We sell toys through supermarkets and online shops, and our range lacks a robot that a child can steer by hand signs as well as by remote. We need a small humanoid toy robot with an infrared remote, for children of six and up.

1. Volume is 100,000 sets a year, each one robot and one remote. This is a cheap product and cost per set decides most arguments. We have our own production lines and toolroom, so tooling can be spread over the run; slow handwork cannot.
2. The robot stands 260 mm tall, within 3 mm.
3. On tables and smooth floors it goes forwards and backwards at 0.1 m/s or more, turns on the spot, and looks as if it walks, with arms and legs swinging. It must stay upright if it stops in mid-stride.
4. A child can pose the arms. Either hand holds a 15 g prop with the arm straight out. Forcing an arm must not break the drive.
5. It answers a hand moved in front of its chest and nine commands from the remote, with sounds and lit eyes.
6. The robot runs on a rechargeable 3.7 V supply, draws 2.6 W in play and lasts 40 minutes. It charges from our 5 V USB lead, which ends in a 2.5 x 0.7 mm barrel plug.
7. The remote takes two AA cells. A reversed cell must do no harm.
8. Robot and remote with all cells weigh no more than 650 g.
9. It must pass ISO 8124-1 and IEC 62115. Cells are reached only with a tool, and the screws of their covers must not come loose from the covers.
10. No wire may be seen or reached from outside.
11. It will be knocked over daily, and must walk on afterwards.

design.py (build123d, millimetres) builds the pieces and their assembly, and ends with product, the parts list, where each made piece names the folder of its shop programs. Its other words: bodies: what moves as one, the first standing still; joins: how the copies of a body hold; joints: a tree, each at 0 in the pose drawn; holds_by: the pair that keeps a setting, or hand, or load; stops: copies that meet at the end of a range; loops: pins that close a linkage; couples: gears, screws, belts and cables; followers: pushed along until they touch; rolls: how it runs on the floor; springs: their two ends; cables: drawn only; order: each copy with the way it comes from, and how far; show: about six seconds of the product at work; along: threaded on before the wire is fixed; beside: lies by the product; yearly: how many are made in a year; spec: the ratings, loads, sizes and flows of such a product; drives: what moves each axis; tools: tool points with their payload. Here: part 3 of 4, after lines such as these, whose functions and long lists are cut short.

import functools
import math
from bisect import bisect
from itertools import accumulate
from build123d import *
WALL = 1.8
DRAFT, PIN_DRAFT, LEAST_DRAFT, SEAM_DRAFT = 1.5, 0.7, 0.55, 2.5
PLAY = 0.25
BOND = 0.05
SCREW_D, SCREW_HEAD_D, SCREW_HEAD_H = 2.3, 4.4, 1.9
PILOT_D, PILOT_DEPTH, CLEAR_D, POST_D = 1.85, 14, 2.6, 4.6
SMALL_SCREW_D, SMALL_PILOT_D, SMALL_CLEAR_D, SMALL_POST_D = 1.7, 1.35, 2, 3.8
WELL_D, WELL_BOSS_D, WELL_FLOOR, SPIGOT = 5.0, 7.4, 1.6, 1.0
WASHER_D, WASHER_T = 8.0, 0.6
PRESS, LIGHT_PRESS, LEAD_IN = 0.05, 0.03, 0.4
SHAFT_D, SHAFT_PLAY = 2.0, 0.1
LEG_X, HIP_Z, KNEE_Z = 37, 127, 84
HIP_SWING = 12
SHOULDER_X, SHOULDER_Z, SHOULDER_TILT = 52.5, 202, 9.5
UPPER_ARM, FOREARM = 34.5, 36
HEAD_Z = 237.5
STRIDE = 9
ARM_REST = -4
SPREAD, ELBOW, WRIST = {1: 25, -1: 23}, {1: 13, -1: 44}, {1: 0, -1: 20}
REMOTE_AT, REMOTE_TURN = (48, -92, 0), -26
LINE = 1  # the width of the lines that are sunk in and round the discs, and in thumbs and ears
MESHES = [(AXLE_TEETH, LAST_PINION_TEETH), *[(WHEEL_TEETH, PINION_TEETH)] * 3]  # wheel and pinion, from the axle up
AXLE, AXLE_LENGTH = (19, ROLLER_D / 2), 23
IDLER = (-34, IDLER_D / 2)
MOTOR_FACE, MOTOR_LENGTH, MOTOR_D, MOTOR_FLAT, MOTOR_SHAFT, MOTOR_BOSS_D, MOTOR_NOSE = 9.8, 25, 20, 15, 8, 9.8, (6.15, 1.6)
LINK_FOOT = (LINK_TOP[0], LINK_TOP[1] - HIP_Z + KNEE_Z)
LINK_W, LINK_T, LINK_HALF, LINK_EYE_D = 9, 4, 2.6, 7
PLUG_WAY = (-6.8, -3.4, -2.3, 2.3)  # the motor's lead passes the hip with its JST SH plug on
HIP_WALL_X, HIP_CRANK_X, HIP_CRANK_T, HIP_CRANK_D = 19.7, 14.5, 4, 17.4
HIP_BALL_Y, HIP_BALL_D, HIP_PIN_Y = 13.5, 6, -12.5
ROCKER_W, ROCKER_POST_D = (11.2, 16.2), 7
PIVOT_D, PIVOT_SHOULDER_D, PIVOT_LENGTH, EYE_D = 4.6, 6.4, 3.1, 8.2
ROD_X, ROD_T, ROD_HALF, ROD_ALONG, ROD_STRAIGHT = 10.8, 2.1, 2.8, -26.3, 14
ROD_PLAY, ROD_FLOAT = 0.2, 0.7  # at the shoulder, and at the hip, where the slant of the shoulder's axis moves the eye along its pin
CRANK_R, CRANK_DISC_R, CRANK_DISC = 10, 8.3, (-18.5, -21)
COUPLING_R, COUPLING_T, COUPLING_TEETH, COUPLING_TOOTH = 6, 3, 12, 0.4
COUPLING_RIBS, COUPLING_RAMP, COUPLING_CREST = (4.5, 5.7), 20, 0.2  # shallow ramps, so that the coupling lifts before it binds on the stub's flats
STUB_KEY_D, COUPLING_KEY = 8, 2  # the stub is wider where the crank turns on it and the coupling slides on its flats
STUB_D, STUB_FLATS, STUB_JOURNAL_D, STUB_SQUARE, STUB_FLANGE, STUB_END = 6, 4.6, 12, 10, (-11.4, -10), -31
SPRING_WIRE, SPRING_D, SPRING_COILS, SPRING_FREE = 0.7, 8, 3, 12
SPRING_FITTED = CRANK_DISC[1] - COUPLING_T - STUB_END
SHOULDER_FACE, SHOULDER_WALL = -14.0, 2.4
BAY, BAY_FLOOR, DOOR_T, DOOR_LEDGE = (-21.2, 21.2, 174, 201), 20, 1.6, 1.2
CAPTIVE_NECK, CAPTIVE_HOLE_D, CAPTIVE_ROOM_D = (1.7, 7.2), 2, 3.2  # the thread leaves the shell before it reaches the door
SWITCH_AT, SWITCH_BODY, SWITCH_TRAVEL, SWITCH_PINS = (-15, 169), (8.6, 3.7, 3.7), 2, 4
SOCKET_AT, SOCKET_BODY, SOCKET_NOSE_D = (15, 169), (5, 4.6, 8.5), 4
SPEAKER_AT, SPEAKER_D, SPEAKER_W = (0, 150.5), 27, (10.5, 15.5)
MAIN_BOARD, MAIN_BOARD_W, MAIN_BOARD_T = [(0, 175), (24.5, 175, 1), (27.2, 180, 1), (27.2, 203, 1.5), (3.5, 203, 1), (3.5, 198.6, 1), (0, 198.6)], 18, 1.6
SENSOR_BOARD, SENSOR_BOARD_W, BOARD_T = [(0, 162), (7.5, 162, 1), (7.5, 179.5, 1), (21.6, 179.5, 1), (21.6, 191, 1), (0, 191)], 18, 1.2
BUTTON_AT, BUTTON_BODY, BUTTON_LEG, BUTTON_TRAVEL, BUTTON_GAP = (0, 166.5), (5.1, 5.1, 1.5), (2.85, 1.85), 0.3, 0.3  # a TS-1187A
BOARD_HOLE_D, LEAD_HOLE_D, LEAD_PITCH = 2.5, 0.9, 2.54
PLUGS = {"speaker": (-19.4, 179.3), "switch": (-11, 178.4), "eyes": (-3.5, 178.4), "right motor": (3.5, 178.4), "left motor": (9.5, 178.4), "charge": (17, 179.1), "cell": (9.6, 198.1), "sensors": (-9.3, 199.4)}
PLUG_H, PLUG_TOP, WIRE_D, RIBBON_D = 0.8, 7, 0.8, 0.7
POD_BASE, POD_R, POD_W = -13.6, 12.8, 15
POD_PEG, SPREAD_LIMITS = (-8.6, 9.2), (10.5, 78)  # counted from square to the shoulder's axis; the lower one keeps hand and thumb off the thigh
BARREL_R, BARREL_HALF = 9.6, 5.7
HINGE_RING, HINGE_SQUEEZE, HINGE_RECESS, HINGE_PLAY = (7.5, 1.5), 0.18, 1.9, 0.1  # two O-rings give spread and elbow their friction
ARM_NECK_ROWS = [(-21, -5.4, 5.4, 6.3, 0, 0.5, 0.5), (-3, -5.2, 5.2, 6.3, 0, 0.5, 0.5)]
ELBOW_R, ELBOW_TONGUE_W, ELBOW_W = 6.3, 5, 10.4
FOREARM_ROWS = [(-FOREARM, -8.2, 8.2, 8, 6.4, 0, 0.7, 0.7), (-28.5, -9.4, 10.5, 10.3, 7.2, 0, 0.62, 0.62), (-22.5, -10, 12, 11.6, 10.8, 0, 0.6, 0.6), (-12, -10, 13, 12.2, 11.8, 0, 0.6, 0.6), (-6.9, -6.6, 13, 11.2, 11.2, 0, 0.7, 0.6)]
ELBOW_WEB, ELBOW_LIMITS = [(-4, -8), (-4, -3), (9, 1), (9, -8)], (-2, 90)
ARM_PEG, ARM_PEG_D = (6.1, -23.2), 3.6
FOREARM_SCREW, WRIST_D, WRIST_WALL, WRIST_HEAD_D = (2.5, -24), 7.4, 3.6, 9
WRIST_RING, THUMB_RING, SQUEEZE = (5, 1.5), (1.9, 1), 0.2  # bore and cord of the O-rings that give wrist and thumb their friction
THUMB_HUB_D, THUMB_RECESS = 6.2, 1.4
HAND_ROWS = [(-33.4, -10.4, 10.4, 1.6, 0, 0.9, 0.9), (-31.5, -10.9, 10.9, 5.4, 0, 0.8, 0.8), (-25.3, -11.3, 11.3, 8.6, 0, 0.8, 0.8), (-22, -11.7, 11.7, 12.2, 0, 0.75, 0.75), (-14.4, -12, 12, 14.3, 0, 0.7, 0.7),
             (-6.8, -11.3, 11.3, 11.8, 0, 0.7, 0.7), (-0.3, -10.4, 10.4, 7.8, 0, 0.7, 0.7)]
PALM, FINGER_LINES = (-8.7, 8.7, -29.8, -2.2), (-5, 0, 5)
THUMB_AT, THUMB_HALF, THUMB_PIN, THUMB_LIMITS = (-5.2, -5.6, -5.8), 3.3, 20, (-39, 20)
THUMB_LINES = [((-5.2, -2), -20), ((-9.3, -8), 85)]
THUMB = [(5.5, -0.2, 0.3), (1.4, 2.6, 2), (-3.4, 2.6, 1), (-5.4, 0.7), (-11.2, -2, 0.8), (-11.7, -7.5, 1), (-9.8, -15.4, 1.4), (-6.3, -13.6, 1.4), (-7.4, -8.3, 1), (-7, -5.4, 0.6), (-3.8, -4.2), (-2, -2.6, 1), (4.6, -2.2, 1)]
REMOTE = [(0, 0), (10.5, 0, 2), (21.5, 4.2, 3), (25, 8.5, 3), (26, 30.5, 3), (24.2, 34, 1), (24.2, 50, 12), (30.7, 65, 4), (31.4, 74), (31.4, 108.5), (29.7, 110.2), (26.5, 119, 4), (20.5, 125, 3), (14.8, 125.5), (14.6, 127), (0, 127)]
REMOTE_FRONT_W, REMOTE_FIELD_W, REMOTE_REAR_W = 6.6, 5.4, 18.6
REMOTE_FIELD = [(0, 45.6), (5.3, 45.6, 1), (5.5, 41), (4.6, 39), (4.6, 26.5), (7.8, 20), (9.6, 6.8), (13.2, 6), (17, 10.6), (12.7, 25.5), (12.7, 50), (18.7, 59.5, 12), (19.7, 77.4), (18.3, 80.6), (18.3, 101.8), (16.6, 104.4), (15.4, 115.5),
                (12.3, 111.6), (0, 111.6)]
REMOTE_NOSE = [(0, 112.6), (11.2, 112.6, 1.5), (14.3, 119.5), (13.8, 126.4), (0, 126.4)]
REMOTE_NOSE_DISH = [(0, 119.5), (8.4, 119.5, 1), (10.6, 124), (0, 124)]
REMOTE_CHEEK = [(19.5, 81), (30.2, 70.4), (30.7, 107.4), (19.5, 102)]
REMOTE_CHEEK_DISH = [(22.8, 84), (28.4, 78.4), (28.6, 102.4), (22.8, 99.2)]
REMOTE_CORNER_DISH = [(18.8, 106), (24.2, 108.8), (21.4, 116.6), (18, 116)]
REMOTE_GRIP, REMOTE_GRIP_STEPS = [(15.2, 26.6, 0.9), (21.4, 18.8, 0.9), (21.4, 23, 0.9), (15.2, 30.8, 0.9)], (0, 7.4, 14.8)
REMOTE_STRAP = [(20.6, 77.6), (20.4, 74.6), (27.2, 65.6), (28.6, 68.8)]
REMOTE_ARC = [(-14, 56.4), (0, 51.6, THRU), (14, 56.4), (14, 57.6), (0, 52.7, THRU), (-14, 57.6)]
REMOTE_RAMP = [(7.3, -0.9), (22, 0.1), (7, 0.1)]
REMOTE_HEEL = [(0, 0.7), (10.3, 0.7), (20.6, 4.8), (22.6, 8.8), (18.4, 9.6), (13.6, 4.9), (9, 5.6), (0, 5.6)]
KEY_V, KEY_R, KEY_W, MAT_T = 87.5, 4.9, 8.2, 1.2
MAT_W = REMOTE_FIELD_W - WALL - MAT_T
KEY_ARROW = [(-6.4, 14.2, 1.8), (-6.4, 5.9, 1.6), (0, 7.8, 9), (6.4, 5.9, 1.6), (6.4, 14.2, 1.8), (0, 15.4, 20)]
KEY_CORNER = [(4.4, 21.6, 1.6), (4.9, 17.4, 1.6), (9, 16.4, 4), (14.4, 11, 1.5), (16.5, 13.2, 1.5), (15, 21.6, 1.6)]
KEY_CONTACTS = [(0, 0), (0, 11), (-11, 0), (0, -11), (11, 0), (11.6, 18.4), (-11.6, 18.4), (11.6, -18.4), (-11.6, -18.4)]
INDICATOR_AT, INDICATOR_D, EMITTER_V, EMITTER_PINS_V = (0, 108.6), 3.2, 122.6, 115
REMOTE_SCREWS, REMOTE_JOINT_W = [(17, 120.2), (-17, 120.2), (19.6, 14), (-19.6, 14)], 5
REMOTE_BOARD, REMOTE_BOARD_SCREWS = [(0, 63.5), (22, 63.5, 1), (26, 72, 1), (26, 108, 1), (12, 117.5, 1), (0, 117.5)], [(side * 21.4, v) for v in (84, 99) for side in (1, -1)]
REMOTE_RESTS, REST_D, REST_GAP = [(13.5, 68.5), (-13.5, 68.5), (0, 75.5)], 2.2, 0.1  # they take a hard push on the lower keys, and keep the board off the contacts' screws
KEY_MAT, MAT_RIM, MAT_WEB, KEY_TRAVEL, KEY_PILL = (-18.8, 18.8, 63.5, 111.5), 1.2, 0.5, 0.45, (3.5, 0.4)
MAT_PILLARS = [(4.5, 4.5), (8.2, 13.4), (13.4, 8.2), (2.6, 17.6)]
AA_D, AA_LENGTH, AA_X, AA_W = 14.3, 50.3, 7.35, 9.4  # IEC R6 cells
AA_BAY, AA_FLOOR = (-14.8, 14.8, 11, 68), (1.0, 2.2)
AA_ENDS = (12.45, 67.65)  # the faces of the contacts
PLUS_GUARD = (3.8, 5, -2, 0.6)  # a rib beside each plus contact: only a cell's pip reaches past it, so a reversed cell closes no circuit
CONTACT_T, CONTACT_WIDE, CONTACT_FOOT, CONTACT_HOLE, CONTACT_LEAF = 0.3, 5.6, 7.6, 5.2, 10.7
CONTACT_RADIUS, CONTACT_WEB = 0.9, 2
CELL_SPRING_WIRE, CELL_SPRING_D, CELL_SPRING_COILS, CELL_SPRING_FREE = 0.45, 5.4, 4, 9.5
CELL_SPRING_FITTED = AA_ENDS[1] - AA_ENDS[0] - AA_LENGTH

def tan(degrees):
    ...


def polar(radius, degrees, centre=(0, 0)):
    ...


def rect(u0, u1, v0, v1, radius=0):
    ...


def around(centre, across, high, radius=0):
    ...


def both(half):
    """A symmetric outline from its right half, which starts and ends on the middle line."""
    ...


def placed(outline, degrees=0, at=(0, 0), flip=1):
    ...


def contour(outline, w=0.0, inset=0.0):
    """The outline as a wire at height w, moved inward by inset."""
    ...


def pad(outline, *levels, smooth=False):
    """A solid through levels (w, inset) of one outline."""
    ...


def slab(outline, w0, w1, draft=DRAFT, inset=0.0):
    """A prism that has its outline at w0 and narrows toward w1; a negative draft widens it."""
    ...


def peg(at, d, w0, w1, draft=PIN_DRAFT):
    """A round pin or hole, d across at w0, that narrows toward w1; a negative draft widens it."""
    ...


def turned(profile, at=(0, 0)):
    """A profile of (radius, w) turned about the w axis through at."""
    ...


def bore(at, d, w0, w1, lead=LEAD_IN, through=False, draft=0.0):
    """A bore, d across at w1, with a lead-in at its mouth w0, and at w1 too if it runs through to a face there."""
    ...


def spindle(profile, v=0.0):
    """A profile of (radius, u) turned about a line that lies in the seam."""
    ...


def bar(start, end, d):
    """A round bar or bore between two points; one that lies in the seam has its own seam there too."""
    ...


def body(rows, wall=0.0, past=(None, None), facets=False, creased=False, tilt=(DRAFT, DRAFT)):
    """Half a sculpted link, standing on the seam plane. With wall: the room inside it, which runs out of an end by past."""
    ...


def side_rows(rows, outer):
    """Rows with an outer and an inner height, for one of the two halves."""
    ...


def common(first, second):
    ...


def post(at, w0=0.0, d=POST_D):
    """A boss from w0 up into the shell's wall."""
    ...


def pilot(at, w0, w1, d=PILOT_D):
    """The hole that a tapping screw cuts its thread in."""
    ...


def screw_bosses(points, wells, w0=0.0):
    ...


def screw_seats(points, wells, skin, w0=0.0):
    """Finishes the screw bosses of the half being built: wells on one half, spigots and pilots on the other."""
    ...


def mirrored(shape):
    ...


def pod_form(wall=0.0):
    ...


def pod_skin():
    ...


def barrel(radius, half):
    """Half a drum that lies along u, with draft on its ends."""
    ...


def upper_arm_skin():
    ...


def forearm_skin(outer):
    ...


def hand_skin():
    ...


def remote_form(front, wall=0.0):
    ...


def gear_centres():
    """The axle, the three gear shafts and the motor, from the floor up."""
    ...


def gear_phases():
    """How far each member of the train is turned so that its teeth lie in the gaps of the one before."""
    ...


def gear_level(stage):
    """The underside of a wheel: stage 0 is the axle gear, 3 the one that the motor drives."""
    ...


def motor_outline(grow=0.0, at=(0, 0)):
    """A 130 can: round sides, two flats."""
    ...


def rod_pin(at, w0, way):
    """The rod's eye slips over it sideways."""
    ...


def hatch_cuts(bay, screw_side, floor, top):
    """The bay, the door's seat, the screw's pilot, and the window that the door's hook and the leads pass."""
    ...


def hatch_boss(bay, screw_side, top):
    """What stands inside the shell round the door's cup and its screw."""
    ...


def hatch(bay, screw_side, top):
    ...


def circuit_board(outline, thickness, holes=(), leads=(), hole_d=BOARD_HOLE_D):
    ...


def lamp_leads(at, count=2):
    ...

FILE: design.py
# ---------------------------------------------------------------- Arms

def stub_cores():
    """The hollow from the pod's end, and the pilot from the other."""
    mouth, floor = STUB_FLANGE[1] + 0.5, CRANK_DISC[0] + 2.2
    return [spindle([(0, mouth), (3.15, mouth), (3, floor, 0.8), (1.3, floor - 0.6), (1.2, CRANK_DISC[1] - 1.5), (0, CRANK_DISC[1] - 1.5)]), bar((STUB_END - 0.5, 0, 0), (STUB_END + 7, 0, 0), PILOT_D)]


def make_shoulder_stub(cored=True):
    """Drawn like the pod, with u outward along the shoulder's axis. Its journal turns in the torso's wall, and the flange behind the wall holds the arm on."""
    wall, journal, shaft = SHOULDER_FACE - SHOULDER_WALL - 0.2, STUB_JOURNAL_D / 2, STUB_D / 2
    key, step = STUB_KEY_D / 2, CRANK_DISC[1] - COUPLING_KEY + 0.2
    with BuildPart() as stub:
        add(spindle([(0, STUB_END), (shaft - 0.3, STUB_END), (shaft, STUB_END + 0.3), (shaft, step), (key - 0.3, step + 0.02), (key, step + 0.3), (key, CRANK_DISC[0]),
                     (CRANK_DISC_R, CRANK_DISC[0] + 0.08), (CRANK_DISC_R, wall - 0.04), (journal, wall), (journal, POD_BASE - 0.1), (0, POD_BASE + 0.3)]))
        for way in (1, -1):
            add(slab(rect(POD_BASE - 0.2, STUB_FLANGE[0] + 0.5, -STUB_SQUARE / 2, STUB_SQUARE / 2), 0, way * STUB_SQUARE / 2, PIN_DRAFT))
            add(slab(rect(*STUB_FLANGE, -7, 7, 0.4), 0, way * 7.6, LEAST_DRAFT))
            add(slab(rect(STUB_END - 1, CRANK_DISC[1] + 0.2, -key - 1, key + 1), way * STUB_FLATS / 2, way * (key + 1), -DRAFT), mode=Mode.SUBTRACT)
        if cored:
            add(stub_cores(), mode=Mode.SUBTRACT)
    return stub.part


def coupling_teeth(count, inner, outer, grow=0.0):
    """Radial V ribs that stand on the coupling's face. They widen outward, so that each bears along its whole length as it climbs."""
    top, sunk, middle = CRANK_DISC[1] + COUPLING_TOOTH + grow, COUPLING_TOOTH + 0.04, sum(COUPLING_RIBS) / 2
    crest, foot = COUPLING_CREST / 2, COUPLING_CREST / 2 + sunk / tan(COUPLING_RAMP)
    section = [(-foot, top - sunk), (foot, top - sunk), (crest, top), (-crest, top)]
    rib = Plane.YZ * Solid.make_loft([contour([(v * r / middle, w) for v, w in section], r) for r in (inner, outer)], ruled=True)
    return [rib.rotate(Axis.Z, 360 * k / count) for k in range(count)]


def make_shoulder_crank():
    """Like the coupling, it is drawn with w outward along the shoulder's axis and u toward the back."""
    pin, shoulder = (CRANK_R, 0), ROD_ALONG + ROD_T / 2 + ROD_PLAY
    with BuildPart() as crank:
        add([peg((0, 0), 2 * CRANK_DISC_R, *CRANK_DISC[::-1]), slab(rect(0, CRANK_R, -3.1, 3.1), *CRANK_DISC[::-1], PIN_DRAFT), peg(pin, PIVOT_SHOULDER_D + 0.4, *CRANK_DISC[::-1])])
        add([peg(pin, PIVOT_SHOULDER_D, CRANK_DISC[1], shoulder), rod_pin(pin, shoulder, -1)])
        add([bore((0, 0), STUB_KEY_D + 0.2, CRANK_DISC[0], CRANK_DISC[1] - 1, 0.3), peg(pin, 2.4, CRANK_DISC[0] + 0.5, shoulder - 0.5)], mode=Mode.SUBTRACT)
        add(coupling_teeth(COUPLING_TEETH, STUB_KEY_D / 2 - 0.2, COUPLING_R + 0.3, 0.02), mode=Mode.SUBTRACT)
    return crank.part


def make_slip_coupling():
    with BuildPart() as coupling:
        add(peg((0, 0), 2 * COUPLING_R, CRANK_DISC[1], CRANK_DISC[1] - COUPLING_T))
        add(coupling_teeth(COUPLING_TEETH // 2, *COUPLING_RIBS))
        for d, depth in ((STUB_D, COUPLING_T + 1), (STUB_KEY_D, COUPLING_KEY)):  # the pocket takes the stub's wide flats; the spring sits on the other side of its floor
            span = CRANK_DISC[1] + 1, CRANK_DISC[1] - depth
            add(common(peg((0, 0), d + 0.2, *span, 0), slab(around((0, 0), STUB_FLATS + 0.2, 2 * COUPLING_R), *span, 0)), mode=Mode.SUBTRACT)
    return coupling.part


def coil(d, wire, length):
    with BuildPart() as spring:
        Cylinder(d / 2, length, align=(Align.CENTER, Align.CENTER, Align.MIN))
        Cylinder(d / 2 - wire, length, align=(Align.CENTER, Align.CENTER, Align.MIN), mode=Mode.SUBTRACT)
    return spring.part


def make_coupling_spring():
    return coil(SPRING_D, SPRING_WIRE, SPRING_FITTED)


def shoulder_frame(side, swing=0.0):
    """Square to the shoulder's axis, at the arm's hinge."""
    return Pos(side * SHOULDER_X, 0, SHOULDER_Z) * Rot(0, -side * SHOULDER_TILT, 0) * Rot(swing, 0, 0)


def rod_ends(side=1, hip=0.0, swing=ARM_REST):
    """The pins on the hip crank and the shoulder crank."""
    return (Pos(0, 0, HIP_Z) * Rot(hip, 0, 0) * Pos(side * ROD_X, HIP_PIN_Y, 0)).position, (shoulder_frame(side, swing) * Pos(side * ROD_ALONG, CRANK_R, 0)).position


def rod_profile():
    """The rod's middle line as (v, w): the lower eye lies square to the hip, the upper one square to the shoulder."""
    low, high = rod_ends()
    length, out = math.hypot(high.Y - low.Y, high.Z - low.Z), high.X - low.X
    slope = tan(SHOULDER_TILT) * (high.Z - low.Z) / length
    return [(-6, 0), (ROD_STRAIGHT, 0), (length - ROD_STRAIGHT, out + ROD_STRAIGHT * slope), (length, out), (length + 6, out - 6 * slope)]


def make_arm_rod():
    line = rod_profile()
    length, line = line[3][0], line[:3] + line[4:]
    with BuildPart() as rod:
        add([peg((0, 0), EYE_D, -3, 22, 0), slab(rect(-ROD_HALF, ROD_HALF, 0, length), -3, 22, 0), peg((0, length), EYE_D, -3, 22, 0)])
        add(Plane.YZ * slab([(v, w - ROD_T / 2) for v, w in line] + [(v, w + ROD_T / 2) for v, w in line[::-1]], -5, 5, 0), mode=Mode.INTERSECT)
        add([peg((0, 0), PIVOT_D + 0.25, -3, 3, 0), peg((0, length), PIVOT_D + 0.55, 8, 22, 0)], mode=Mode.SUBTRACT)
    return rod.part


def hub_ribs(w0, w1):
    """Radial ribs round a hinge's pivot, whose ends keep its O-ring in."""
    return [slab(placed(around((0, 0), 12.4, 1.1), turn), w0, w1, -LEAST_DRAFT) for turn in (30, 90, 150)]


@functools.cache
def pod_half(rear):
    skin, reach = pod_skin(), ARM_NECK_ROWS[0][3] + BOND
    slot = [*placed([(-reach, 0), (-reach, -24)], SPREAD_LIMITS[0]), (24, -24), *placed([(reach, -24), (reach, 0)], SPREAD_LIMITS[1])]
    with BuildPart(mode=Mode.PRIVATE) as room:
        add(pod_form(WALL))
        add(peg((0, 0), 17, 5, POD_W - 0.7, DRAFT))
        add(pad(slot, (0, 0), (3, 0.08), (4.8, 0.55), (BARREL_HALF + 0.25, 1.5)))
        add([post((0, 0), -0.5, WELL_BOSS_D), *hub_ribs(BARREL_HALF + HINGE_PLAY, 16), post(POD_PEG, -0.5, 4.6), slab(rect(STUB_FLANGE[1] + 0.2, STUB_FLANGE[1] + 1.4, -3.5, 3.5), BARREL_HALF + 0.7, 16, -PIN_DRAFT)], mode=Mode.SUBTRACT)
    with BuildPart() as half:
        add(skin)
        add(room.part, mode=Mode.SUBTRACT)
        screw_seats([(0, 0)], rear, skin)
        add(slab(rect(POD_BASE - 1, STUB_FLANGE[0] + 0.5, -STUB_SQUARE / 2 - 0.1, STUB_SQUARE / 2 + 0.1), 0, STUB_SQUARE / 2 + BOND, PIN_DRAFT), mode=Mode.SUBTRACT)
        if rear:
            add(peg(POD_PEG, 2.5, -0.5, 8), mode=Mode.SUBTRACT)
        else:
            add(peg(POD_PEG, 2.35, 0, -2.5, DRAFT))
    return half.part


def make_left_pod_front():
    return pod_half(False)


def make_left_pod_rear():
    return mirrored(pod_half(True))


def make_right_pod_front():
    return mirrored(pod_half(False))


def make_right_pod_rear():
    return pod_half(True)


def make_upper_arm_half():
    """Two of these make an upper arm: each one's peg is cemented into the other's socket."""
    socket, recess_d = (-ARM_PEG[0], ARM_PEG[1]), HINGE_RING[0] + 2 * (1 - HINGE_SQUEEZE) * HINGE_RING[1]
    with BuildPart() as half:
        add(upper_arm_skin())
        add(barrel(BARREL_R - WALL, BARREL_HALF - HINGE_RECESS - 1.4), mode=Mode.SUBTRACT)
        add([slab(rect(-3.3, 3.3, -26.4, -6.4), 0, 4.3), slab(rect(-3, 3, -25.6, -21, 0.8), 0, 7.8)], mode=Mode.SUBTRACT)
        add(turned([(0, 1), (ARM_PEG_D / 2 - 0.08, 1), (ARM_PEG_D / 2 - 0.11, -1.8), (ARM_PEG_D / 2 - 0.4, -2.4), (0, -2.4)], ARM_PEG))
        add([peg(socket, ARM_PEG_D, -1, 2.7, 0), peg(socket, 1.8, 0, 7), peg(ARM_PEG, 1.7, -3, 7, LEAST_DRAFT)], mode=Mode.SUBTRACT)
        add([bar((-7, 0, 0), (7, 0, 0), WELL_BOSS_D + 0.35), peg((0, -UPPER_ARM), WELL_BOSS_D + 0.3, -1, 7, -LEAST_DRAFT)], mode=Mode.SUBTRACT)
        add([bar((side * (BARREL_HALF - HINGE_RECESS), 0, 0), (side * 7, 0, 0), recess_d) for side in (1, -1)], mode=Mode.SUBTRACT)
        add(peg((0, -UPPER_ARM), recess_d, ELBOW_TONGUE_W - HINGE_PLAY - HINGE_RECESS, 7, -LEAST_DRAFT), mode=Mode.SUBTRACT)
    return half.part


@functools.cache
def forearm_half(outer):
    skin, elbow, floor = forearm_skin(outer), (0, 0), -FOREARM + WRIST_WALL
    with BuildPart(mode=Mode.PRIVATE) as room:
        add(body(side_rows(FOREARM_ROWS, outer), WALL - 0.2, past=(-WRIST_WALL, None), facets=True))
        add(slab([(-4.5, -10), (8.6, -10), (8.6, 1.2), (6.8, 1.2), (6.8, -6.4), (-4.5, -6.4)], 0, ELBOW_TONGUE_W))
        add(screw_bosses([FOREARM_SCREW], not outer), mode=Mode.SUBTRACT)
    with BuildPart() as half:
        add(skin)
        add(room.part, mode=Mode.SUBTRACT)
        add(turned([(WELL_BOSS_D / 2 + 0.1, 4), (5.15, 4), (5.05, ELBOW_W - 2.2), (WELL_BOSS_D / 2 + 0.2, ELBOW_W - 2.2)]).cut(*hub_ribs(3, ELBOW_W)), mode=Mode.SUBTRACT)
        add(peg(elbow, WELL_BOSS_D, 0, ELBOW_TONGUE_W + 1, -PIN_DRAFT))
        screw_seats([FOREARM_SCREW, elbow], not outer, skin)
        add(bar((0, -FOREARM - 1, 0), (0, floor + 0.5, 0), WRIST_D), mode=Mode.SUBTRACT)
    return half.part


def make_left_forearm_outer():
    return forearm_half(True)


def make_left_forearm_inner():
    return mirrored(forearm_half(False))


def make_right_forearm_outer():
    return mirrored(forearm_half(True))


def make_right_forearm_inner():
    return forearm_half(False)


def thumb_bore():
    """It is open at the back of the hand only."""
    return bar((-THUMB_PIN / 2 + 0.1, *THUMB_AT[1:]), (14, *THUMB_AT[1:]), SHAFT_D - PRESS)


@functools.cache
def make_left_hand(pin_hole=True):
    cheek = THUMB_AT[0] + THUMB_HALF + 0.2
    land, groove, middle = (WRIST_D - PLAY) / 2, WRIST_D / 2 - (1 - SQUEEZE) * WRIST_RING[1], WRIST_WALL / 2
    wrist = [(0, -1), (land, -1), (land, middle - 1.05), (groove, middle - 0.9), (groove, middle + 0.9), (land, middle + 1.05), (land, WRIST_WALL + 0.15), (WRIST_HEAD_D / 2, WRIST_WALL + 0.3),
             (WRIST_HEAD_D / 2 - 0.3, WRIST_WALL + 1.8), (0, WRIST_WALL + 2.3)]
    with BuildPart(mode=Mode.PRIVATE) as palm:
        add(common(body(HAND_ROWS, WALL + 0.2, facets=True), slab(rect(*PALM), 0, 15, PIN_DRAFT)))
        add(slab(rect(*PALM), 0, -13, -PIN_DRAFT))
        add([slab(rect(u - 0.55, u + 0.55, -33, -17.5), -13, 15, -LEAST_DRAFT) for u in FINGER_LINES] + [slab(rect(cheek + 0.1, cheek + 1.5, -11, 0), -13, 15, -LEAST_DRAFT)], mode=Mode.SUBTRACT)
    with BuildPart() as hand:
        add(hand_skin())
        add(palm.part, mode=Mode.SUBTRACT)
        add(Plane(origin=(0, 0, 0), x_dir=(1, 0, 0), z_dir=(0, 1, 0)) * turned(wrist).rotate(Axis.Z, -53))
        if pin_hole:
            add(thumb_bore(), mode=Mode.SUBTRACT)
    return hand.part


def make_right_hand(pin_hole=True):
    return mirrored(make_left_hand(pin_hole))


def make_thumb():
    with BuildPart() as thumb:
        add([pad(THUMB, (0, 0), (side * (THUMB_HALF - 0.5), 0.08), (side * THUMB_HALF, 0.45)) for side in (1, -1)])
        add([peg((0, 0), THUMB_HUB_D, 0, side * THUMB_HALF) for side in (1, -1)])
        add([peg((0, 0), SHAFT_D + 2 * (1 - SQUEEZE) * THUMB_RING[1], side * (THUMB_HALF - THUMB_RECESS), side * 4, -LEAST_DRAFT) for side in (1, -1)], mode=Mode.SUBTRACT)
        add([slab(placed(around((0, 0), 0.7 * LINE, 7), turn, at), side * (THUMB_HALF - 0.35), side * 4, -10) for at, turn in THUMB_LINES for side in (1, -1)], mode=Mode.SUBTRACT)
        add(peg((0, 0), SHAFT_D + 0.2, -4, 4, 0), mode=Mode.SUBTRACT)
    return thumb.part


# ---------------------------------------------------------------- Remote

def keys(w0, w1, grow=0.0, crown=0.0):
    """The nine keys, or the holes for them."""
    arrows = [placed(KEY_ARROW, turn, (0, KEY_V)) for turn in (0, 90, 180, 270)]
    corners = [placed(KEY_CORNER, turn, (0, KEY_V), side) for turn in (0, 180) for side in (1, -1)]
    levels = [(w0, -grow), (w1 - crown, 0.06 - grow), *([(w1, crown - grow)] if crown else [])]
    centre = turned([(0, w0), *((KEY_R - inset, w) for w, inset in levels), (0, w1)], (0, KEY_V))
    return [centre, *(pad(outline, *levels) for outline in arrows + corners)]


def key_contacts():
    return [(u, KEY_V + v) for u, v in KEY_CONTACTS]


def emitter_seat():
    return bar((0, EMITTER_V + 1, 0), (0, 130, 0), 5.15)


def make_remote_front():
    top, inner = REMOTE_FRONT_W, REMOTE_FIELD_W - WALL
    pair = lambda outline: [placed(outline, flip=side) for side in (1, -1)]
    with BuildPart(mode=Mode.PRIVATE) as skin:
        add(remote_form(True))
        add([pad(outline, (2.5, 0), (top + 0.2, 0.12), (top + 1.1, 1)) for outline in (both(REMOTE_NOSE), *pair(REMOTE_CHEEK))])
        add([pad(outline, (2.5, 0), (top - 0.2, 0.12), (top + 0.6, 0.8)) for outline in (both(REMOTE_HEEL), *pair(REMOTE_STRAP))])
        add(pad(both(REMOTE_FIELD), (REMOTE_FIELD_W, 0), (top + 0.1, -0.7)), mode=Mode.SUBTRACT)
        add([slab(REMOTE_ARC, REMOTE_FIELD_W - 0.3, REMOTE_FIELD_W + 0.3, -10), Plane.YZ * slab(placed(REMOTE_RAMP, 0, (0, top)), -10.5, 10.5, 0)], mode=Mode.SUBTRACT)
        add([pad(outline, (top + 0.5, 0.5), (top + 1.3, -0.3)) for outline in (both(REMOTE_NOSE_DISH), *pair(REMOTE_CHEEK_DISH))], mode=Mode.SUBTRACT)
        grips = [placed(outline, 0, (0, step)) for outline in pair(REMOTE_GRIP) for step in REMOTE_GRIP_STEPS]
        add([pad(outline, (top - 0.7, 0.45), (top + 0.1, -0.1)) for outline in grips + pair(REMOTE_CORNER_DISH)], mode=Mode.SUBTRACT)
    with BuildPart(mode=Mode.PRIVATE) as room:
        add(pad(both(REMOTE), (0, WALL), (inner, WALL + 0.1)))
        add([*screw_bosses(REMOTE_SCREWS, False), *(post(at, MAT_W, SMALL_POST_D) for at in REMOTE_BOARD_SCREWS)], mode=Mode.SUBTRACT)
    with BuildPart() as half:
        add(skin.part)
        add(room.part, mode=Mode.SUBTRACT)
        screw_seats(REMOTE_SCREWS, False, skin.part, REMOTE_JOINT_W)
        add([pilot(at, MAT_W - 0.1, top + 0.15, SMALL_PILOT_D) for at in REMOTE_BOARD_SCREWS], mode=Mode.SUBTRACT)
        add([*keys(REMOTE_FIELD_W + 0.3, inner - 0.3, 0.3), peg(INDICATOR_AT, INDICATOR_D, inner - 0.5, top, -12), emitter_seat()], mode=Mode.SUBTRACT)
    return half.part


def contact_places():
    """Where each contact's bend starts, as (u, v), and the way it faces: the bridge at the foot of the bay, the two poles at its head."""
    bend = CONTACT_RADIUS + CONTACT_T
    return [((0, AA_ENDS[0] - bend), 1), ((AA_X, AA_ENDS[1] + bend), -1), ((-AA_X, AA_ENDS[1] + bend), -1)]


def contact_screws():
    return [(u, v - way * CONTACT_HOLE) for (u, v), way in contact_places()]


def cell_contact(leaves):
    """A foot for its screw, and for each cell an upright plate that lies against the bay's end."""
    radius = CONTACT_RADIUS + CONTACT_T / 2
    bend = [polar(radius, angle, (0, radius + CONTACT_T / 2)) for angle in (-90, -45, 0)]
    with BuildPart() as contact:
        with BuildSketch(Plane.YZ, mode=Mode.PRIVATE) as section:
            with BuildLine():
                Line((-CONTACT_FOOT, CONTACT_T / 2), bend[0])
                ThreePointArc(*bend)
                Line(bend[2], polar(CONTACT_LEAF, 90, bend[2]))
            trace(line_width=CONTACT_T)
        for u in leaves:
            extrude(Pos(u, 0, 0) * section.sketch, CONTACT_WIDE / 2, both=True)
        add(slab(rect(leaves[0], leaves[-1] + 0.01, -CONTACT_FOOT, -CONTACT_WEB), 0, CONTACT_T, 0))
        add(peg((0, -CONTACT_HOLE), SMALL_CLEAR_D, -1, 1, 0), mode=Mode.SUBTRACT)
    return contact.part


def make_cell_spring():
    return coil(CELL_SPRING_D, CELL_SPRING_WIRE, CELL_SPRING_FITTED)


def make_pole_contact():
    return cell_contact([0])


def make_bridge_contact():
    return cell_contact([-AA_X, AA_X])

def make_remote_rear():
    skin, top, places = remote_form(False), REMOTE_REAR_W, contact_places()
    with BuildPart(mode=Mode.PRIVATE) as room:
        add(remote_form(False, WALL))
        add(slab(rect(AA_BAY[0] - 1.4, AA_BAY[1] + 1.4, AA_BAY[2] - 1.4, AA_BAY[3] + 2, 2), AA_FLOOR[0], 20, -PIN_DRAFT), mode=Mode.SUBTRACT)
        add(hatch_boss(AA_BAY, 1, top), mode=Mode.SUBTRACT)
        add([*screw_bosses(REMOTE_SCREWS, True, REMOTE_JOINT_W), *(post(at, AA_FLOOR[0], SMALL_POST_D) for at in contact_screws())], mode=Mode.SUBTRACT)
        add([slab(around((u, v - way * 2.9), 2, 3.4), AA_FLOOR[0], 20, -PIN_DRAFT) for (u, v), way in places], mode=Mode.SUBTRACT)
    with BuildPart() as half:
        add(skin)
        add(room.part, mode=Mode.SUBTRACT)
        screw_seats(REMOTE_SCREWS, True, skin, REMOTE_JOINT_W)
        add([peg(at, REST_D, BOARD_T - MAT_W + REST_GAP, AA_FLOOR[1] + 1, -DRAFT) for at in REMOTE_RESTS])
        add(hatch_cuts(AA_BAY, 1, AA_FLOOR[1], top), mode=Mode.SUBTRACT)
        add([slab(placed(rect(*PLUS_GUARD), 90 + 90 * side, (side * AA_X, AA_ENDS[side > 0]), -1), AA_FLOOR[1] - 0.2, AA_W + 3.6, LEAST_DRAFT) for side in (1, -1)])
        add([slab(placed(rect(AA_X - 2.6, AA_X + 2.6, AA_BAY[2] - 0.6, AA_ENDS[0] - CONTACT_T - BOND), flip=side), AA_FLOOR[1] - 0.2, AA_W + 3.6, LEAST_DRAFT) for side in (1, -1)])
        add([pilot(at, AA_FLOOR[0] - 0.1, 8, SMALL_PILOT_D) for at in contact_screws()], mode=Mode.SUBTRACT)
        for (_, v), way in places[:2]:  # the slots at the minus ends let the springs pass too
            spans = {side: sorted((v, v + way * (2 + CELL_SPRING_FREE * (side == way)))) for side in (1, -1)}
            add([slab(rect(side * AA_X - CONTACT_WIDE / 2 - 0.2, side * AA_X + CONTACT_WIDE / 2 + 0.2, *span), AA_FLOOR[1] + 0.5, AA_FLOOR[0] - 0.5, -DRAFT) for side, span in spans.items()], mode=Mode.SUBTRACT)
        add(emitter_seat(), mode=Mode.SUBTRACT)
    return mirrored(half.part)


def make_remote_door():
    return mirrored(hatch(AA_BAY, 1, REMOTE_REAR_W))


def make_key_pill():
    """A disc of carbon-filled silicone; the mat is cured onto it."""
    with BuildPart() as pill:
        Cylinder(KEY_PILL[0] / 2, KEY_PILL[1], align=(Align.CENTER, Align.CENTER, Align.MIN))
    return pill.part


def key_pills():
    return [peg(at, KEY_PILL[0], KEY_TRAVEL, KEY_TRAVEL + KEY_PILL[1], 0) for at in KEY_CONTACTS]


def make_key_mat():
    """The origin is on the board, under the middle key."""
    under = MAT_T - MAT_WEB
    with BuildPart() as mat:
        with Locations((0, -KEY_V)):
            add(slab(rect(*KEY_MAT, 2), 0, MAT_T))
            add(keys(MAT_T, KEY_W - MAT_W, crown=0.6))
            # The keys hang on a thin web that stands on a rim and pillars, clear of the board.
            add([slab(rect(*KEY_MAT, 2), -0.5, under, DRAFT, MAT_RIM), peg(INDICATOR_AT, INDICATOR_D - 0.4, -1, 2, 0)], mode=Mode.SUBTRACT)
        add([peg((a * u, b * v), 1.5, under, 0, 4) for u, v in MAT_PILLARS for a in (1, -1) for b in (1, -1)])
        add([peg(at, KEY_PILL[0] + 1.3, under, KEY_TRAVEL + 0.1, 4) for at in KEY_CONTACTS])
        add(key_pills(), mode=Mode.SUBTRACT)
    return mat.part


def make_remote_board():
    return circuit_board(both(REMOTE_BOARD), BOARD_T, REMOTE_BOARD_SCREWS, lamp_leads((0, EMITTER_PINS_V)), SMALL_CLEAR_D)


# ---------------------------------------------------------------- Bought parts

def make_screw(length, washer=False, d=SCREW_D, captive=False):
    """A cross-head tapping screw; the origin is under its head. A captive one has a plain neck, which stays in its door."""
    seat, size = WASHER_T if washer else 0, d / SCREW_D
    top, flange = seat + size * SCREW_HEAD_H, [(WASHER_D / 2, 0), (WASHER_D / 2, seat)] if washer else []
    neck = [(d / 2, -CAPTIVE_NECK[1]), (CAPTIVE_NECK[0] / 2, -CAPTIVE_NECK[1]), (CAPTIVE_NECK[0] / 2, 0)] if captive else [(d / 2, 0)]
    head = [(size * SCREW_HEAD_D / 2, seat), (size * SCREW_HEAD_D / 2, seat + size * 1.1), (size * 1.45, top)]
    with BuildPart() as screw:
        add(turned([(0, -length), (size * 0.25, -length), (d / 2, 0.8 * d - length), *neck, *flange, *head, (0, top)]))
        add([slab(around((0, 0), size * long, size * wide), top - size * 0.9, 4, 0) for long, wide in ((2.4, 0.5), (0.5, 2.4))], mode=Mode.SUBTRACT)
    return screw.part


def make_o_ring(bore, cord):
    with BuildPart() as ring:
        Torus((bore + cord) / 2, cord / 2)
    return ring.part


def make_pin(length, d=SHAFT_D):
    with BuildPart() as pin:
        Cylinder(d / 2, length, align=(Align.CENTER, Align.CENTER, Align.MIN))
        chamfer(pin.edges().filter_by(GeomType.CIRCLE), d / 10)
    return pin.part


def motor_tags():
    return [(side * 4, 5.6) for side in (1, -1)]


def make_motor_can():
    """The origin is the middle of its front face."""
    with BuildPart() as can:
        add(slab(motor_outline(), 0, -MOTOR_LENGTH, 0))
        add([peg((0, 0), MOTOR_NOSE[0], 0, MOTOR_NOSE[1], 0), peg((0, 0), MOTOR_BOSS_D, -MOTOR_LENGTH, -MOTOR_LENGTH - 2, 0), *(slab(around(at, 1.8, 0.4), -MOTOR_LENGTH, -MOTOR_LENGTH - 1.6, 0) for at in motor_tags())])
        add(peg((0, 0), SHAFT_D + 0.04, 3, -MOTOR_LENGTH, 0), mode=Mode.SUBTRACT)
    return can.part


def make_motor_shaft():
    with BuildPart() as shaft:
        add(peg((0, 0), SHAFT_D, -MOTOR_LENGTH + 0.1, MOTOR_SHAFT, 0))
    return shaft.part


def make_motor_capacitor():
    """An axial 100 nF capacitor that spans the motor's tags."""
    span = motor_tags()[0][0] - 0.9
    with BuildPart() as capacitor:
        add([slab(around((0, 0.3), 3.4, 1.6, 0.6), -0.6, 0.6, 0), bar((-span, 0, 0), (span, 0, 0), 0.4)])
    return capacitor.part


def lamp_body():
    return turned([(0, 0), (2.9, 0), (2.9, 1), (2.5, 1), (2.5, 8.6, 2.45), (0, 8.6)])


def make_lamp(lift=0.0, leads=2):
    """A 5 mm LED or receiver that stands lift above its board; the origin is on the board."""
    with BuildPart() as lamp:
        add(Pos(0, 0, lift) * lamp_body())
        add([peg(at, LEAD_HOLE_D - 0.1, lift, -BOARD_T - 0.8, 0) for at in lamp_leads((0, 0), leads)])
    return lamp.part


def make_remote_emitter():
    """Drawn in its place in the remote, with its leads bent into the board."""
    with BuildPart() as lamp:
        add(Plane((0, EMITTER_V, 0), z_dir=(0, 1, 0)) * lamp_body())
        for u, v in lamp_leads((0, EMITTER_PINS_V)):
            add([bar((u, EMITTER_V, 0), (u, v, 0), 0.6), peg((u, v), LEAD_HOLE_D - 0.1, -0.4, MAT_W + 0.4, 0)])
    return lamp.part


def make_block(size, radius=0.5):
    with BuildPart() as block:
        with BuildSketch():
            RectangleRounded(size[0], size[1], radius)
        extrude(amount=size[2])
    return block.part


def make_button():
    with BuildPart() as button:
        add(slab(around((0, 0), *BUTTON_BODY[:2], 0.5), 0, BUTTON_BODY[2] - BUTTON_TRAVEL, 0))
        add([slab(around((a * BUTTON_LEG[0], b * BUTTON_LEG[1]), 0.8, 0.5), 0, 0.2, 0) for a in (1, -1) for b in (1, -1)])
        add(peg((0, 0), 2.05, 0.3, 2, 0), mode=Mode.SUBTRACT)
    return button.part


def make_button_plunger():
    with BuildPart() as plunger:
        add(peg((0, 0), 2, 0.3 + BUTTON_TRAVEL, BUTTON_BODY[2], 0))
    return plunger.part


def make_speaker():
    """The magnet stands on the origin."""
    high = SPEAKER_W[1] - SPEAKER_W[0]
    with BuildPart() as speaker:
        add(turned([(0, 0), (7, 0), (7, 2), (SPEAKER_D / 2 - 1, 2.8), (SPEAKER_D / 2, 2.8), (SPEAKER_D / 2, high), (SPEAKER_D / 2 - 1.6, high), (4, high - 1.4), (0, high - 0.8)]))
    return speaker.part


def make_switch_body():
    """The origin is the middle of the face that bears on the shell."""
    with BuildPart() as switch:
        add(slab(around((0, 0), *SWITCH_BODY[:2]), 0, -SWITCH_BODY[2], 0))
        add([slab(around((k * LEAD_PITCH, 0), 0.5, 0.3), -SWITCH_BODY[2], -SWITCH_BODY[2] - SWITCH_PINS, 0) for k in (-1, 0, 1)])
        add([slab(around((0, 0), SWITCH_TRAVEL + 1.8, 1.8), 1, -0.4, 0), slab(around((0, 0), SWITCH_TRAVEL + 4.05, 2.85), -0.4, -2, 0)], mode=Mode.SUBTRACT)
    return switch.part


def make_switch_slider():
    with BuildPart() as slider:
        add([slab(around((0, 0), 4, 2.8), -0.43, -2, 0), slab(around((0, 0), 1.6, 1.6), -0.43, 3.4, 0)])
    return slider.part


def make_charge_socket():
    """Takes a 2.5 x 0.7 barrel plug."""
    with BuildPart() as socket:
        add(slab(around((0, 0), *SOCKET_BODY[:2]), 0, -SOCKET_BODY[2], 0))
        add([slab(around((side * 2.2, 0), 0.3, 1.4), -SOCKET_BODY[2], -SOCKET_BODY[2] - 2, 0) for side in (1, -1)])
        add(peg((0, 0), SOCKET_NOSE_D, 0, WALL + 0.3, 0))
        add(peg((0, 0), 2.7, 3, -6, 0), mode=Mode.SUBTRACT)
        add(peg((0, 0), 0.65, -6, 0, 0))
    return socket.part


def make_aa_cell():
    with BuildPart() as cell:
        add(turned([(0, 0), (AA_D / 2 - 0.4, 0), (AA_D / 2, 0.5), (AA_D / 2, 48.6), (AA_D / 2 - 0.4, 49.1), (2.55, 49.1), (2.55, AA_LENGTH), (0, AA_LENGTH)]))
    return cell.part


# ---------------------------------------------------------------- Where the links stand

SIDES = {1: "left", -1: "right"}
SIDE, FRONT = Location(Plane.YZ), Location(Plane.XZ)
THIGH = HIP_Z - KNEE_Z
CROUCH = Pos(0, 0, -THIGH * (1 - math.cos(math.radians(STRIDE))))
TORSO, HEAD = CROUCH * FRONT, CROUCH * Pos(0, 0, HEAD_Z) * FRONT
HANDSET = Pos(REMOTE_AT) * Rot(0, 0, REMOTE_TURN) * FRONT
ROCKER_TILT = math.degrees(math.atan(HIP_BALL_Y * math.sin(math.radians(STRIDE)) / HIP_CRANK_X))
PELVIS = CROUCH * SIDE
ROCKER_FRAME = CROUCH * Pos(0, ROCKER_W[1], HIP_Z) * Rot(0, -ROCKER_TILT, 0) * FRONT
CASE_SEAT = SPIGOT + WELL_FLOOR


def on(frame, at=(0, 0), w=0.0, way=1):
    """A place in a frame, with its z along w or, for way -1, against it."""
    return frame * Pos(at[0], at[1], w) * Rot(0, 90 - 90 * way, 0)


def stance(side):
    return Pos(side * LEG_X, THIGH * math.sin(math.radians(side * STRIDE)), 0)


def boot(side):
    return stance(side) * SIDE


def thigh(side):
    return CROUCH * Pos(side * LEG_X, 0, HIP_Z) * Rot(side * STRIDE, 0, 0) * Pos(0, 0, -HIP_Z) * SIDE


def link(side):
    return on(boot(side) * Pos(*LINK_FOOT) * Rot(0, 0, side * STRIDE), w=-side * LINK_W, way=side)


def hip_crank(side):
    return thigh(side) * Pos(0, HIP_Z, side * (HIP_CRANK_X - LEG_X)) * Rot(90 + 90 * side, 0, 0)


def train(side, stage, w):
    return boot(side) * Pos(*gear_centres()[stage], w) * Rot(0, 0, gear_phases()[stage])


def motor(side):
    return on(boot(side), gear_centres()[-1], MOTOR_FACE)


@functools.cache
def arm_swing(side):
    """Where the rod leaves the shoulder crank."""
    def reach(hip, swing):
        low, high = rod_ends(side, hip, swing)
        return math.hypot(high.Y - low.Y, high.Z - low.Z)
    swing = ARM_REST
    for _ in range(20):
        swing += math.degrees((reach(0, ARM_REST) - reach(side * STRIDE, swing)) / CRANK_R)
    return swing


def rod(side):
    low, high = rod_ends(side, side * STRIDE, arm_swing(side))
    lean = math.degrees(math.atan2(low.Y - high.Y, high.Z - low.Z))
    return on(CROUCH * Pos(high.X - side * rod_profile()[3][1], low.Y, low.Z) * Rot(lean, 0, 0) * SIDE, way=side)


def shoulder(side):
    return CROUCH * shoulder_frame(side, arm_swing(side))


def stub(side):
    return shoulder(side) * SIDE * Rot(90 - 90 * side, 0, 0)


def pod(side):
    return shoulder(side) * Rot(0, 0, 90 - 90 * side) * FRONT


def upper_arm(side):
    return shoulder(side) * Rot(0, -side * (SPREAD[side] - SHOULDER_TILT), 0) * SIDE


def forearm(side):
    return upper_arm(side) * Pos(0, -UPPER_ARM) * Rot(0, 0, -ELBOW[side])


def hand(side):
    return forearm(side) * Pos(0, -FOREARM) * Rot(0, side * WRIST[side], 0)


def thumb(side):
    return hand(side) * Pos(*THUMB_AT[:2], side * THUMB_AT[2]) * Rot(0, -90 * side, 0)


def contact(index):
    at, way = contact_places()[index]
    return on(HANDSET, at, CONTACT_T - AA_FLOOR[0], -1) * Rot(0, 0, 90 - 90 * way)


def cell_seat(side):
    """On the contact at an AA cell's minus end, facing the cell."""
    return HANDSET * Pos(side * AA_X, AA_ENDS[side < 0], -AA_W) * Rot(-90 * side, 0, 0)


def spot(frame, u=0.0, v=0.0, w=0.0):
    return [round(c, 3) for c in (frame * Pos(u, v, w)).position]


def toward(frame, u=0.0, v=0.0, w=1.0):
    return [round(c, 5) for c in ((frame * Pos(u, v, w)).position - frame.position).normalized()]


# ---------------------------------------------------------------- Bodies, joints, wiring and assembly, for one side at a time

def copies(name, count, first=1):
    return [f"{name}-{first + k}" for k in range(count)]


def own(side, name, count=1):
    """This side's copies of a piece that both sides have."""
    return copies(name, count, 1 if side > 0 else 1 + count)


def one(side, name):
    return own(side, name)[0]


def handed(side, name):
    return f"{SIDES[side].capitalize()} {name}-1"


def clusters(side):
    """The compound gears, from the axle up."""
    return [one(side, "Wide compound gear"), *own(side, "Compound gear", 2)]


def limb_bodies(side):
    mine, single, its = (functools.partial(f, side) for f in (own, one, handed))
    bodies = {
        "thigh": [its("thigh outer"), its("thigh inner"), its("thigh panel"), *mine("Thigh screw", 2), single("Hip crank"), single("Hip crank screw")],
        "boot": [its("boot outer"), its("boot inner"), *mine("Boot screw", 3), *mine("Sole screw", 4), *mine("Gear cover screw", 2), *mine("Gear shaft", 3),
                 *map(single, ("Sole", "Ankle ring", "Gear case", "Gear cover", "Motor", "Motor capacitor", "Idler axle", "Link pin"))],
        "link": mine("Leg link"),
        "wheel": [*map(single, ("Drive axle", "Axle gear", "Drive roller", "Tyre"))],
        **{f"gear {stage}": [copy] for stage, copy in enumerate(clusters(side), 1)},
        "rotor": [single("Motor shaft"), single("Motor pinion")],
        "idler": [single("Idler"), single("Idler tyre")],
        "crank": mine("Shoulder crank"),
        "rod": mine("Arm rod"),
        "pod": [its("pod front"), its("pod rear"), *map(single, ("Pod screw", "Shoulder stub", "Stub screw", "Coupling spring"))],
        "coupling": mine("Slip coupling"),
        "upper arm": [*mine("Upper arm half", 2), *mine("Spread O-ring", 2), *mine("Elbow O-ring", 2)],
        "forearm": [its("forearm outer"), its("forearm inner"), *mine("Forearm screw", 2)],
        "hand": [its("hand"), single("Thumb pin"), single("Wrist O-ring")],
        "thumb": [single("Thumb"), *mine("Thumb O-ring", 2)]}
    return {f"{SIDES[side]} {name}": members for name, members in bodies.items()}


def limb_joins(side):
    single, its = functools.partial(one, side), functools.partial(handed, side)
    pressed = [(single("Motor pinion"), single("Motor shaft")), (single("Axle gear"), single("Drive axle")), (single("Drive roller"), single("Drive axle")), (single("Tyre"), single("Drive roller")),
               (single("Idler tyre"), single("Idler")), (single("Thumb pin"), its("hand")), (single("Link pin"), its("boot inner")), *((shaft, single("Gear case")) for shaft in own(side, "Gear shaft", 3))]
    cemented = [(single("Ankle ring"), its("boot outer")), (its("thigh panel"), its("thigh outer")), own(side, "Upper arm half", 2)]
    return [[*pair, "press"] for pair in pressed] + [[*pair, "glue"] for pair in cemented] + [[single("Motor capacitor"), single("Motor"), "solder"]]


def limb_joints(side):
    single, its, stride = functools.partial(one, side), functools.partial(handed, side), side * STRIDE
    named = lambda name: name if name == "torso" else f"{SIDES[side]} {name}"
    spread, clear = SPREAD[side] - SHOULDER_TILT, {named("spread"): 30}

    def hinge(name, base, moves, frame, at=(0, 0), axis=(0, 0, 1), **more):
        return {"name": named(name), "type": "hinge", "on": named(base), "moves": named(moves), "at": spot(frame, *at), "axis": toward(frame, *axis), **more}
    return [
        # The foot drives swing the hips through the floor, and the rocker ties one hip to the other
        hinge("hip", "torso", "thigh", thigh(side), (0, HIP_Z), **({"range": [-HIP_SWING - stride, HIP_SWING - stride], "holds_by": "load"} if side > 0 else {})),
        hinge("knee", "thigh", "boot", boot(side), (0, KNEE_Z)),
        hinge("link", "boot", "link", boot(side), (*LINK_FOOT, -side * LINK_W / 2)),
        hinge("wheel", "boot", "wheel", boot(side), AXLE),
        *[hinge(f"gear {stage}", "boot", f"gear {stage}", boot(side), (*gear_centres()[stage], gear_level(stage))) for stage in (1, 2, 3)],
        hinge("rotor", "boot", "rotor", motor(side)),
        hinge("idler", "boot", "idler", boot(side), IDLER),
        hinge("shoulder", "torso", "crank", stub(side), (0, 0, CRANK_DISC[0]), (0, 0, side)),
        hinge("rod", "crank", "rod", stub(side), (CRANK_R, 0, ROD_ALONG), (0, 0, side)),
        hinge("arm lift", "crank", "pod", stub(side), (0, 0, CRANK_DISC[0]), (0, 0, -side), holds_by=[single("Slip coupling"), single("Shoulder crank")], after=clear),
        {"name": named("coupling"), "type": "slide", "on": named("pod"), "moves": named("coupling"), "at": spot(stub(side), w=CRANK_DISC[1]), "axis": toward(stub(side), w=-1), "range": [0, COUPLING_TOOTH + 0.1]},
        hinge("spread", "pod", "upper arm", pod(side), range=[limit - spread for limit in SPREAD_LIMITS], holds_by=[own(side, "Spread O-ring", 2)[0], its("pod front")],
              after={named("elbow"): 80 - ELBOW[side]}),
        hinge("elbow", "upper arm", "forearm", forearm(side), axis=(0, 0, -1), range=[limit - ELBOW[side] for limit in ELBOW_LIMITS], holds_by=[own(side, "Elbow O-ring", 2)[0], its("forearm outer")], after=clear),
        hinge("wrist", "forearm", "hand", hand(side), axis=(0, side, 0), holds_by=[single("Wrist O-ring"), its("forearm outer")], after=clear),
        hinge("thumb", "hand", "thumb", thumb(side), axis=(0, 0, -1), range=list(THUMB_LIMITS), holds_by=[single("Thumb pin"), own(side, "Thumb O-ring", 2)[0]], after=clear)]


def limb_loops(side):
    name = SIDES[side]
    return [{"between": [f"{name} link", "torso"], "at": spot(link(side), 0, THIGH, LINK_W / 2), "axis": [1, 0, 0]},
            {"type": "slot", "between": [f"{name} thigh", f"{name} rod"], "at": spot(rod(side)), "axis": [0, 1, 0], "along": [1, 0, 0]},
            {"type": "slot", "between": ["rocker", f"{name} thigh"], "at": spot(hip_crank(side), HIP_BALL_Y), "axis": toward(ROCKER_FRAME, side * HIP_CRANK_X, 0, -HIP_BALL_Y),
             "along": toward(ROCKER_FRAME, side * HIP_BALL_Y, 0, HIP_CRANK_X)}]


def limb_couples(side):
    gears = [one(side, "Axle gear"), *clusters(side), one(side, "Motor pinion")]
    joints = [f"{SIDES[side]} {name}" for name in ("wheel", "gear 1", "gear 2", "gear 3", "rotor")]
    return [{"follows": joints[k + 1], "drive": joints[k], "ratio": -count / pinion, "between": [gears[k + 1], gears[k]]} for k, (count, pinion) in enumerate(MESHES)]


def put(names, frame=None, way=1, travel=40):
    """A step of the assembly: the pieces come in along the frame's w, from the side that way names."""
    step = {"put": [names] if isinstance(names, str) else list(names)}
    return {**step, "from": toward(frame, w=way), "travel": travel} if frame else step


def group(name, *steps):
    return {"group": name, "steps": list(steps)}


def limb_order(side):
    mine, single, its = (functools.partial(f, side) for f in (own, one, handed))
    b, t, s, p, f = boot(side), thigh(side), stub(side), pod(side), forearm(side)
    built = lambda name, *steps: group(f"{SIDES[side]} {name}", *steps)
    made = lambda name: f"@{SIDES[side]} {name}"
    gears, under = clusters(side), stance(side)
    case_half, cover_half = (made("inner boot"), its("boot outer"))[::side]
    return [
        built("motor", put([single("Motor"), single("Motor shaft")]), put(single("Motor pinion"), b, 1, 12), put(single("Motor capacitor"), b, -1, 10)),
        built("axle", put(single("Drive axle")), put(single("Axle gear"), b, 1, 15)),
        built("roller", put(single("Drive roller")), put(single("Tyre"), b, 1, 12)),
        built("idler", put(single("Idler")), put(single("Idler tyre"), b, 1, 12)),
        built("drive", put(single("Gear case")), put(mine("Gear shaft", 3), b, 1, 15), put(made("axle"), b, 1, 25), put(made("roller"), b, -1, 12), put(gears[0], b, 1, 15), put(gears[1], b, 1, 15),
              put(made("motor"), b), put(gears[2], b, 1, 15), put(single("Gear cover"), b, 1, 15), put(mine("Gear cover screw", 2), b, 1, 12)),
        built("inner boot", put(its("boot inner")), put(single("Link pin"), b, side), put(single("Leg link"), b, side)),
        built("leg", put(case_half), put(made("drive"), b), put(single("Idler axle"), b, 1, 25), put(made("idler"), b, 1, 25), put(cover_half, b), put(mine("Boot screw", 3), b, -side),
              put(single("Sole"), under, -1, 12), put(mine("Sole screw", 4), under, -1, 12), put(single("Ankle ring"), b, side, 10),
              put(its("thigh inner"), t, -side), put(its("thigh outer"), t, side), put(mine("Thigh screw", 2), t, -side), put(its("thigh panel"), t, side, 15),
              put(single("Hip crank"), t, -side, 12), put(single("Hip crank screw"), t, -side, 12)),
        built("shoulder", put(single("Shoulder stub")), put(single("Shoulder crank"), s, -1, 20), put(single("Slip coupling"), s, -1, 15), put(single("Coupling spring"), s, -1, 12), put(single("Stub screw"), s, -1, 12)),
        built("thumb", put(single("Thumb")), *(put(ring, thumb(side), way, 6) for ring, way in zip(mine("Thumb O-ring", 2), SIDES))),
        built("hand", put(its("hand")), {"put": mine("Wrist O-ring"), "from": toward(hand(side), 0, 1, 0), "travel": 8}, put(made("thumb"), hand(side), -side, 25), put(single("Thumb pin"), thumb(side), -side, 25)),
        built("upper arm", put(mine("Upper arm half", 2)[0]), put(mine("Upper arm half", 2)[1], upper_arm(side), -1, 10),
              *(put(ring, frame, way * side, 6) for name, frame in (("Spread O-ring", p), ("Elbow O-ring", f)) for ring, way in zip(mine(name, 2), SIDES))),
        built("arm", put(its("forearm outer")), put(made("upper arm"), f, -side, 25), put(made("hand"), f, -side), put(its("forearm inner"), f, -side, 25), put(mine("Forearm screw", 2), f, -side, 25),
              put(its("pod front"), p, side, 25), put(made("shoulder"), p, -side, 25), put(its("pod rear"), p, -side, 25), put(single("Pod screw"), p, -side, 25))]


def rod_slip(side):
    """A rod is lowered in beside its two pins, and slipped onto both at once."""
    return {"put": own(side, "Arm rod"), "path": [[-side * 3.4, 0, -0.28], [0, 0, side * 2.2], [-side * 6.2, 0, 0], [0, -60, 0]]}


def door_swing(name, frame, bay, screw_side, top):
    """A door hooks under its ledge and swings shut."""
    edge = bay[2 if screw_side > 0 else 3] - screw_side * DOOR_LEDGE
    return {"put": [name], "turn": {"at": spot(frame, 0, edge, -top), "axis": toward(frame, -screw_side, 0, 0), "angle": 35}, "from": toward(frame, 0, screw_side, -1), "travel": 15}


def lead(d, colour, *stations):
    """A cable through stations (body, frame, (u, v, w), (its direction there))."""
    return {"d": d, "finish": f"{colour} plastic", "through": [[name, spot(frame, *at), toward(frame, *way)] for name, frame, at, way in stations]}


def plug(name, across=0.0):
    """A lead's last two stations: in front of its socket on the main board, and in it."""
    (u, v), face = PLUGS[name], MAIN_BOARD_T - MAIN_BOARD_W
    return [("torso", TORSO, (u + across, v, face + w), (0, 0, -1)) for w in (PLUG_TOP, PLUG_H)]


def motor_leads(side):
    b, t, name, up = (f"{SIDES[side]} boot", boot(side)), (f"{SIDES[side]} thigh", thigh(side)), f"{SIDES[side]} motor", (0, 1, 0)
    centre, tail, way = gear_centres()[-1], MOTOR_FACE - MOTOR_LENGTH, (PLUG_WAY[0] + PLUG_WAY[1]) / 2
    return [lead(WIRE_D, colour, (*b, (centre[0] + tag[0], centre[1] + tag[1], tail - 1.6), (0, 1, -0.6)), (*b, (centre[0] + 0.6 * tag[0], 56, tail - 1.8), (0, 1, 0.4)), (*b, (4 + pole, 67, -5), (0, 1, 0.7)),
                 (*b, (6.5, KNEE_Z - 4, pole), up), (*t, (5 + pole, 98, side * 3), (-0.3, 1, 0)), (*t, (pole * 0.5 - 1.5, 114, side * 2), (-0.3, 1, 0)),
                 *((*t, (way, HIP_Z + pole * 0.6, side * w), (0, 0, -side)) for w in (-7, HIP_CRANK_X - HIP_CRANK_T / 2 - LEG_X)),
                 ("torso", TORSO, (side * (5.6 + pole * 0.5), HIP_Z + 8, 4.6), up), ("torso", TORSO, (PLUGS[name][0] + side * pole * 0.5, 168, -2), up), *plug(name, side * pole * 0.5))
            for pole, tag, colour in zip((1, -1), motor_tags(), ("red", "black"))]
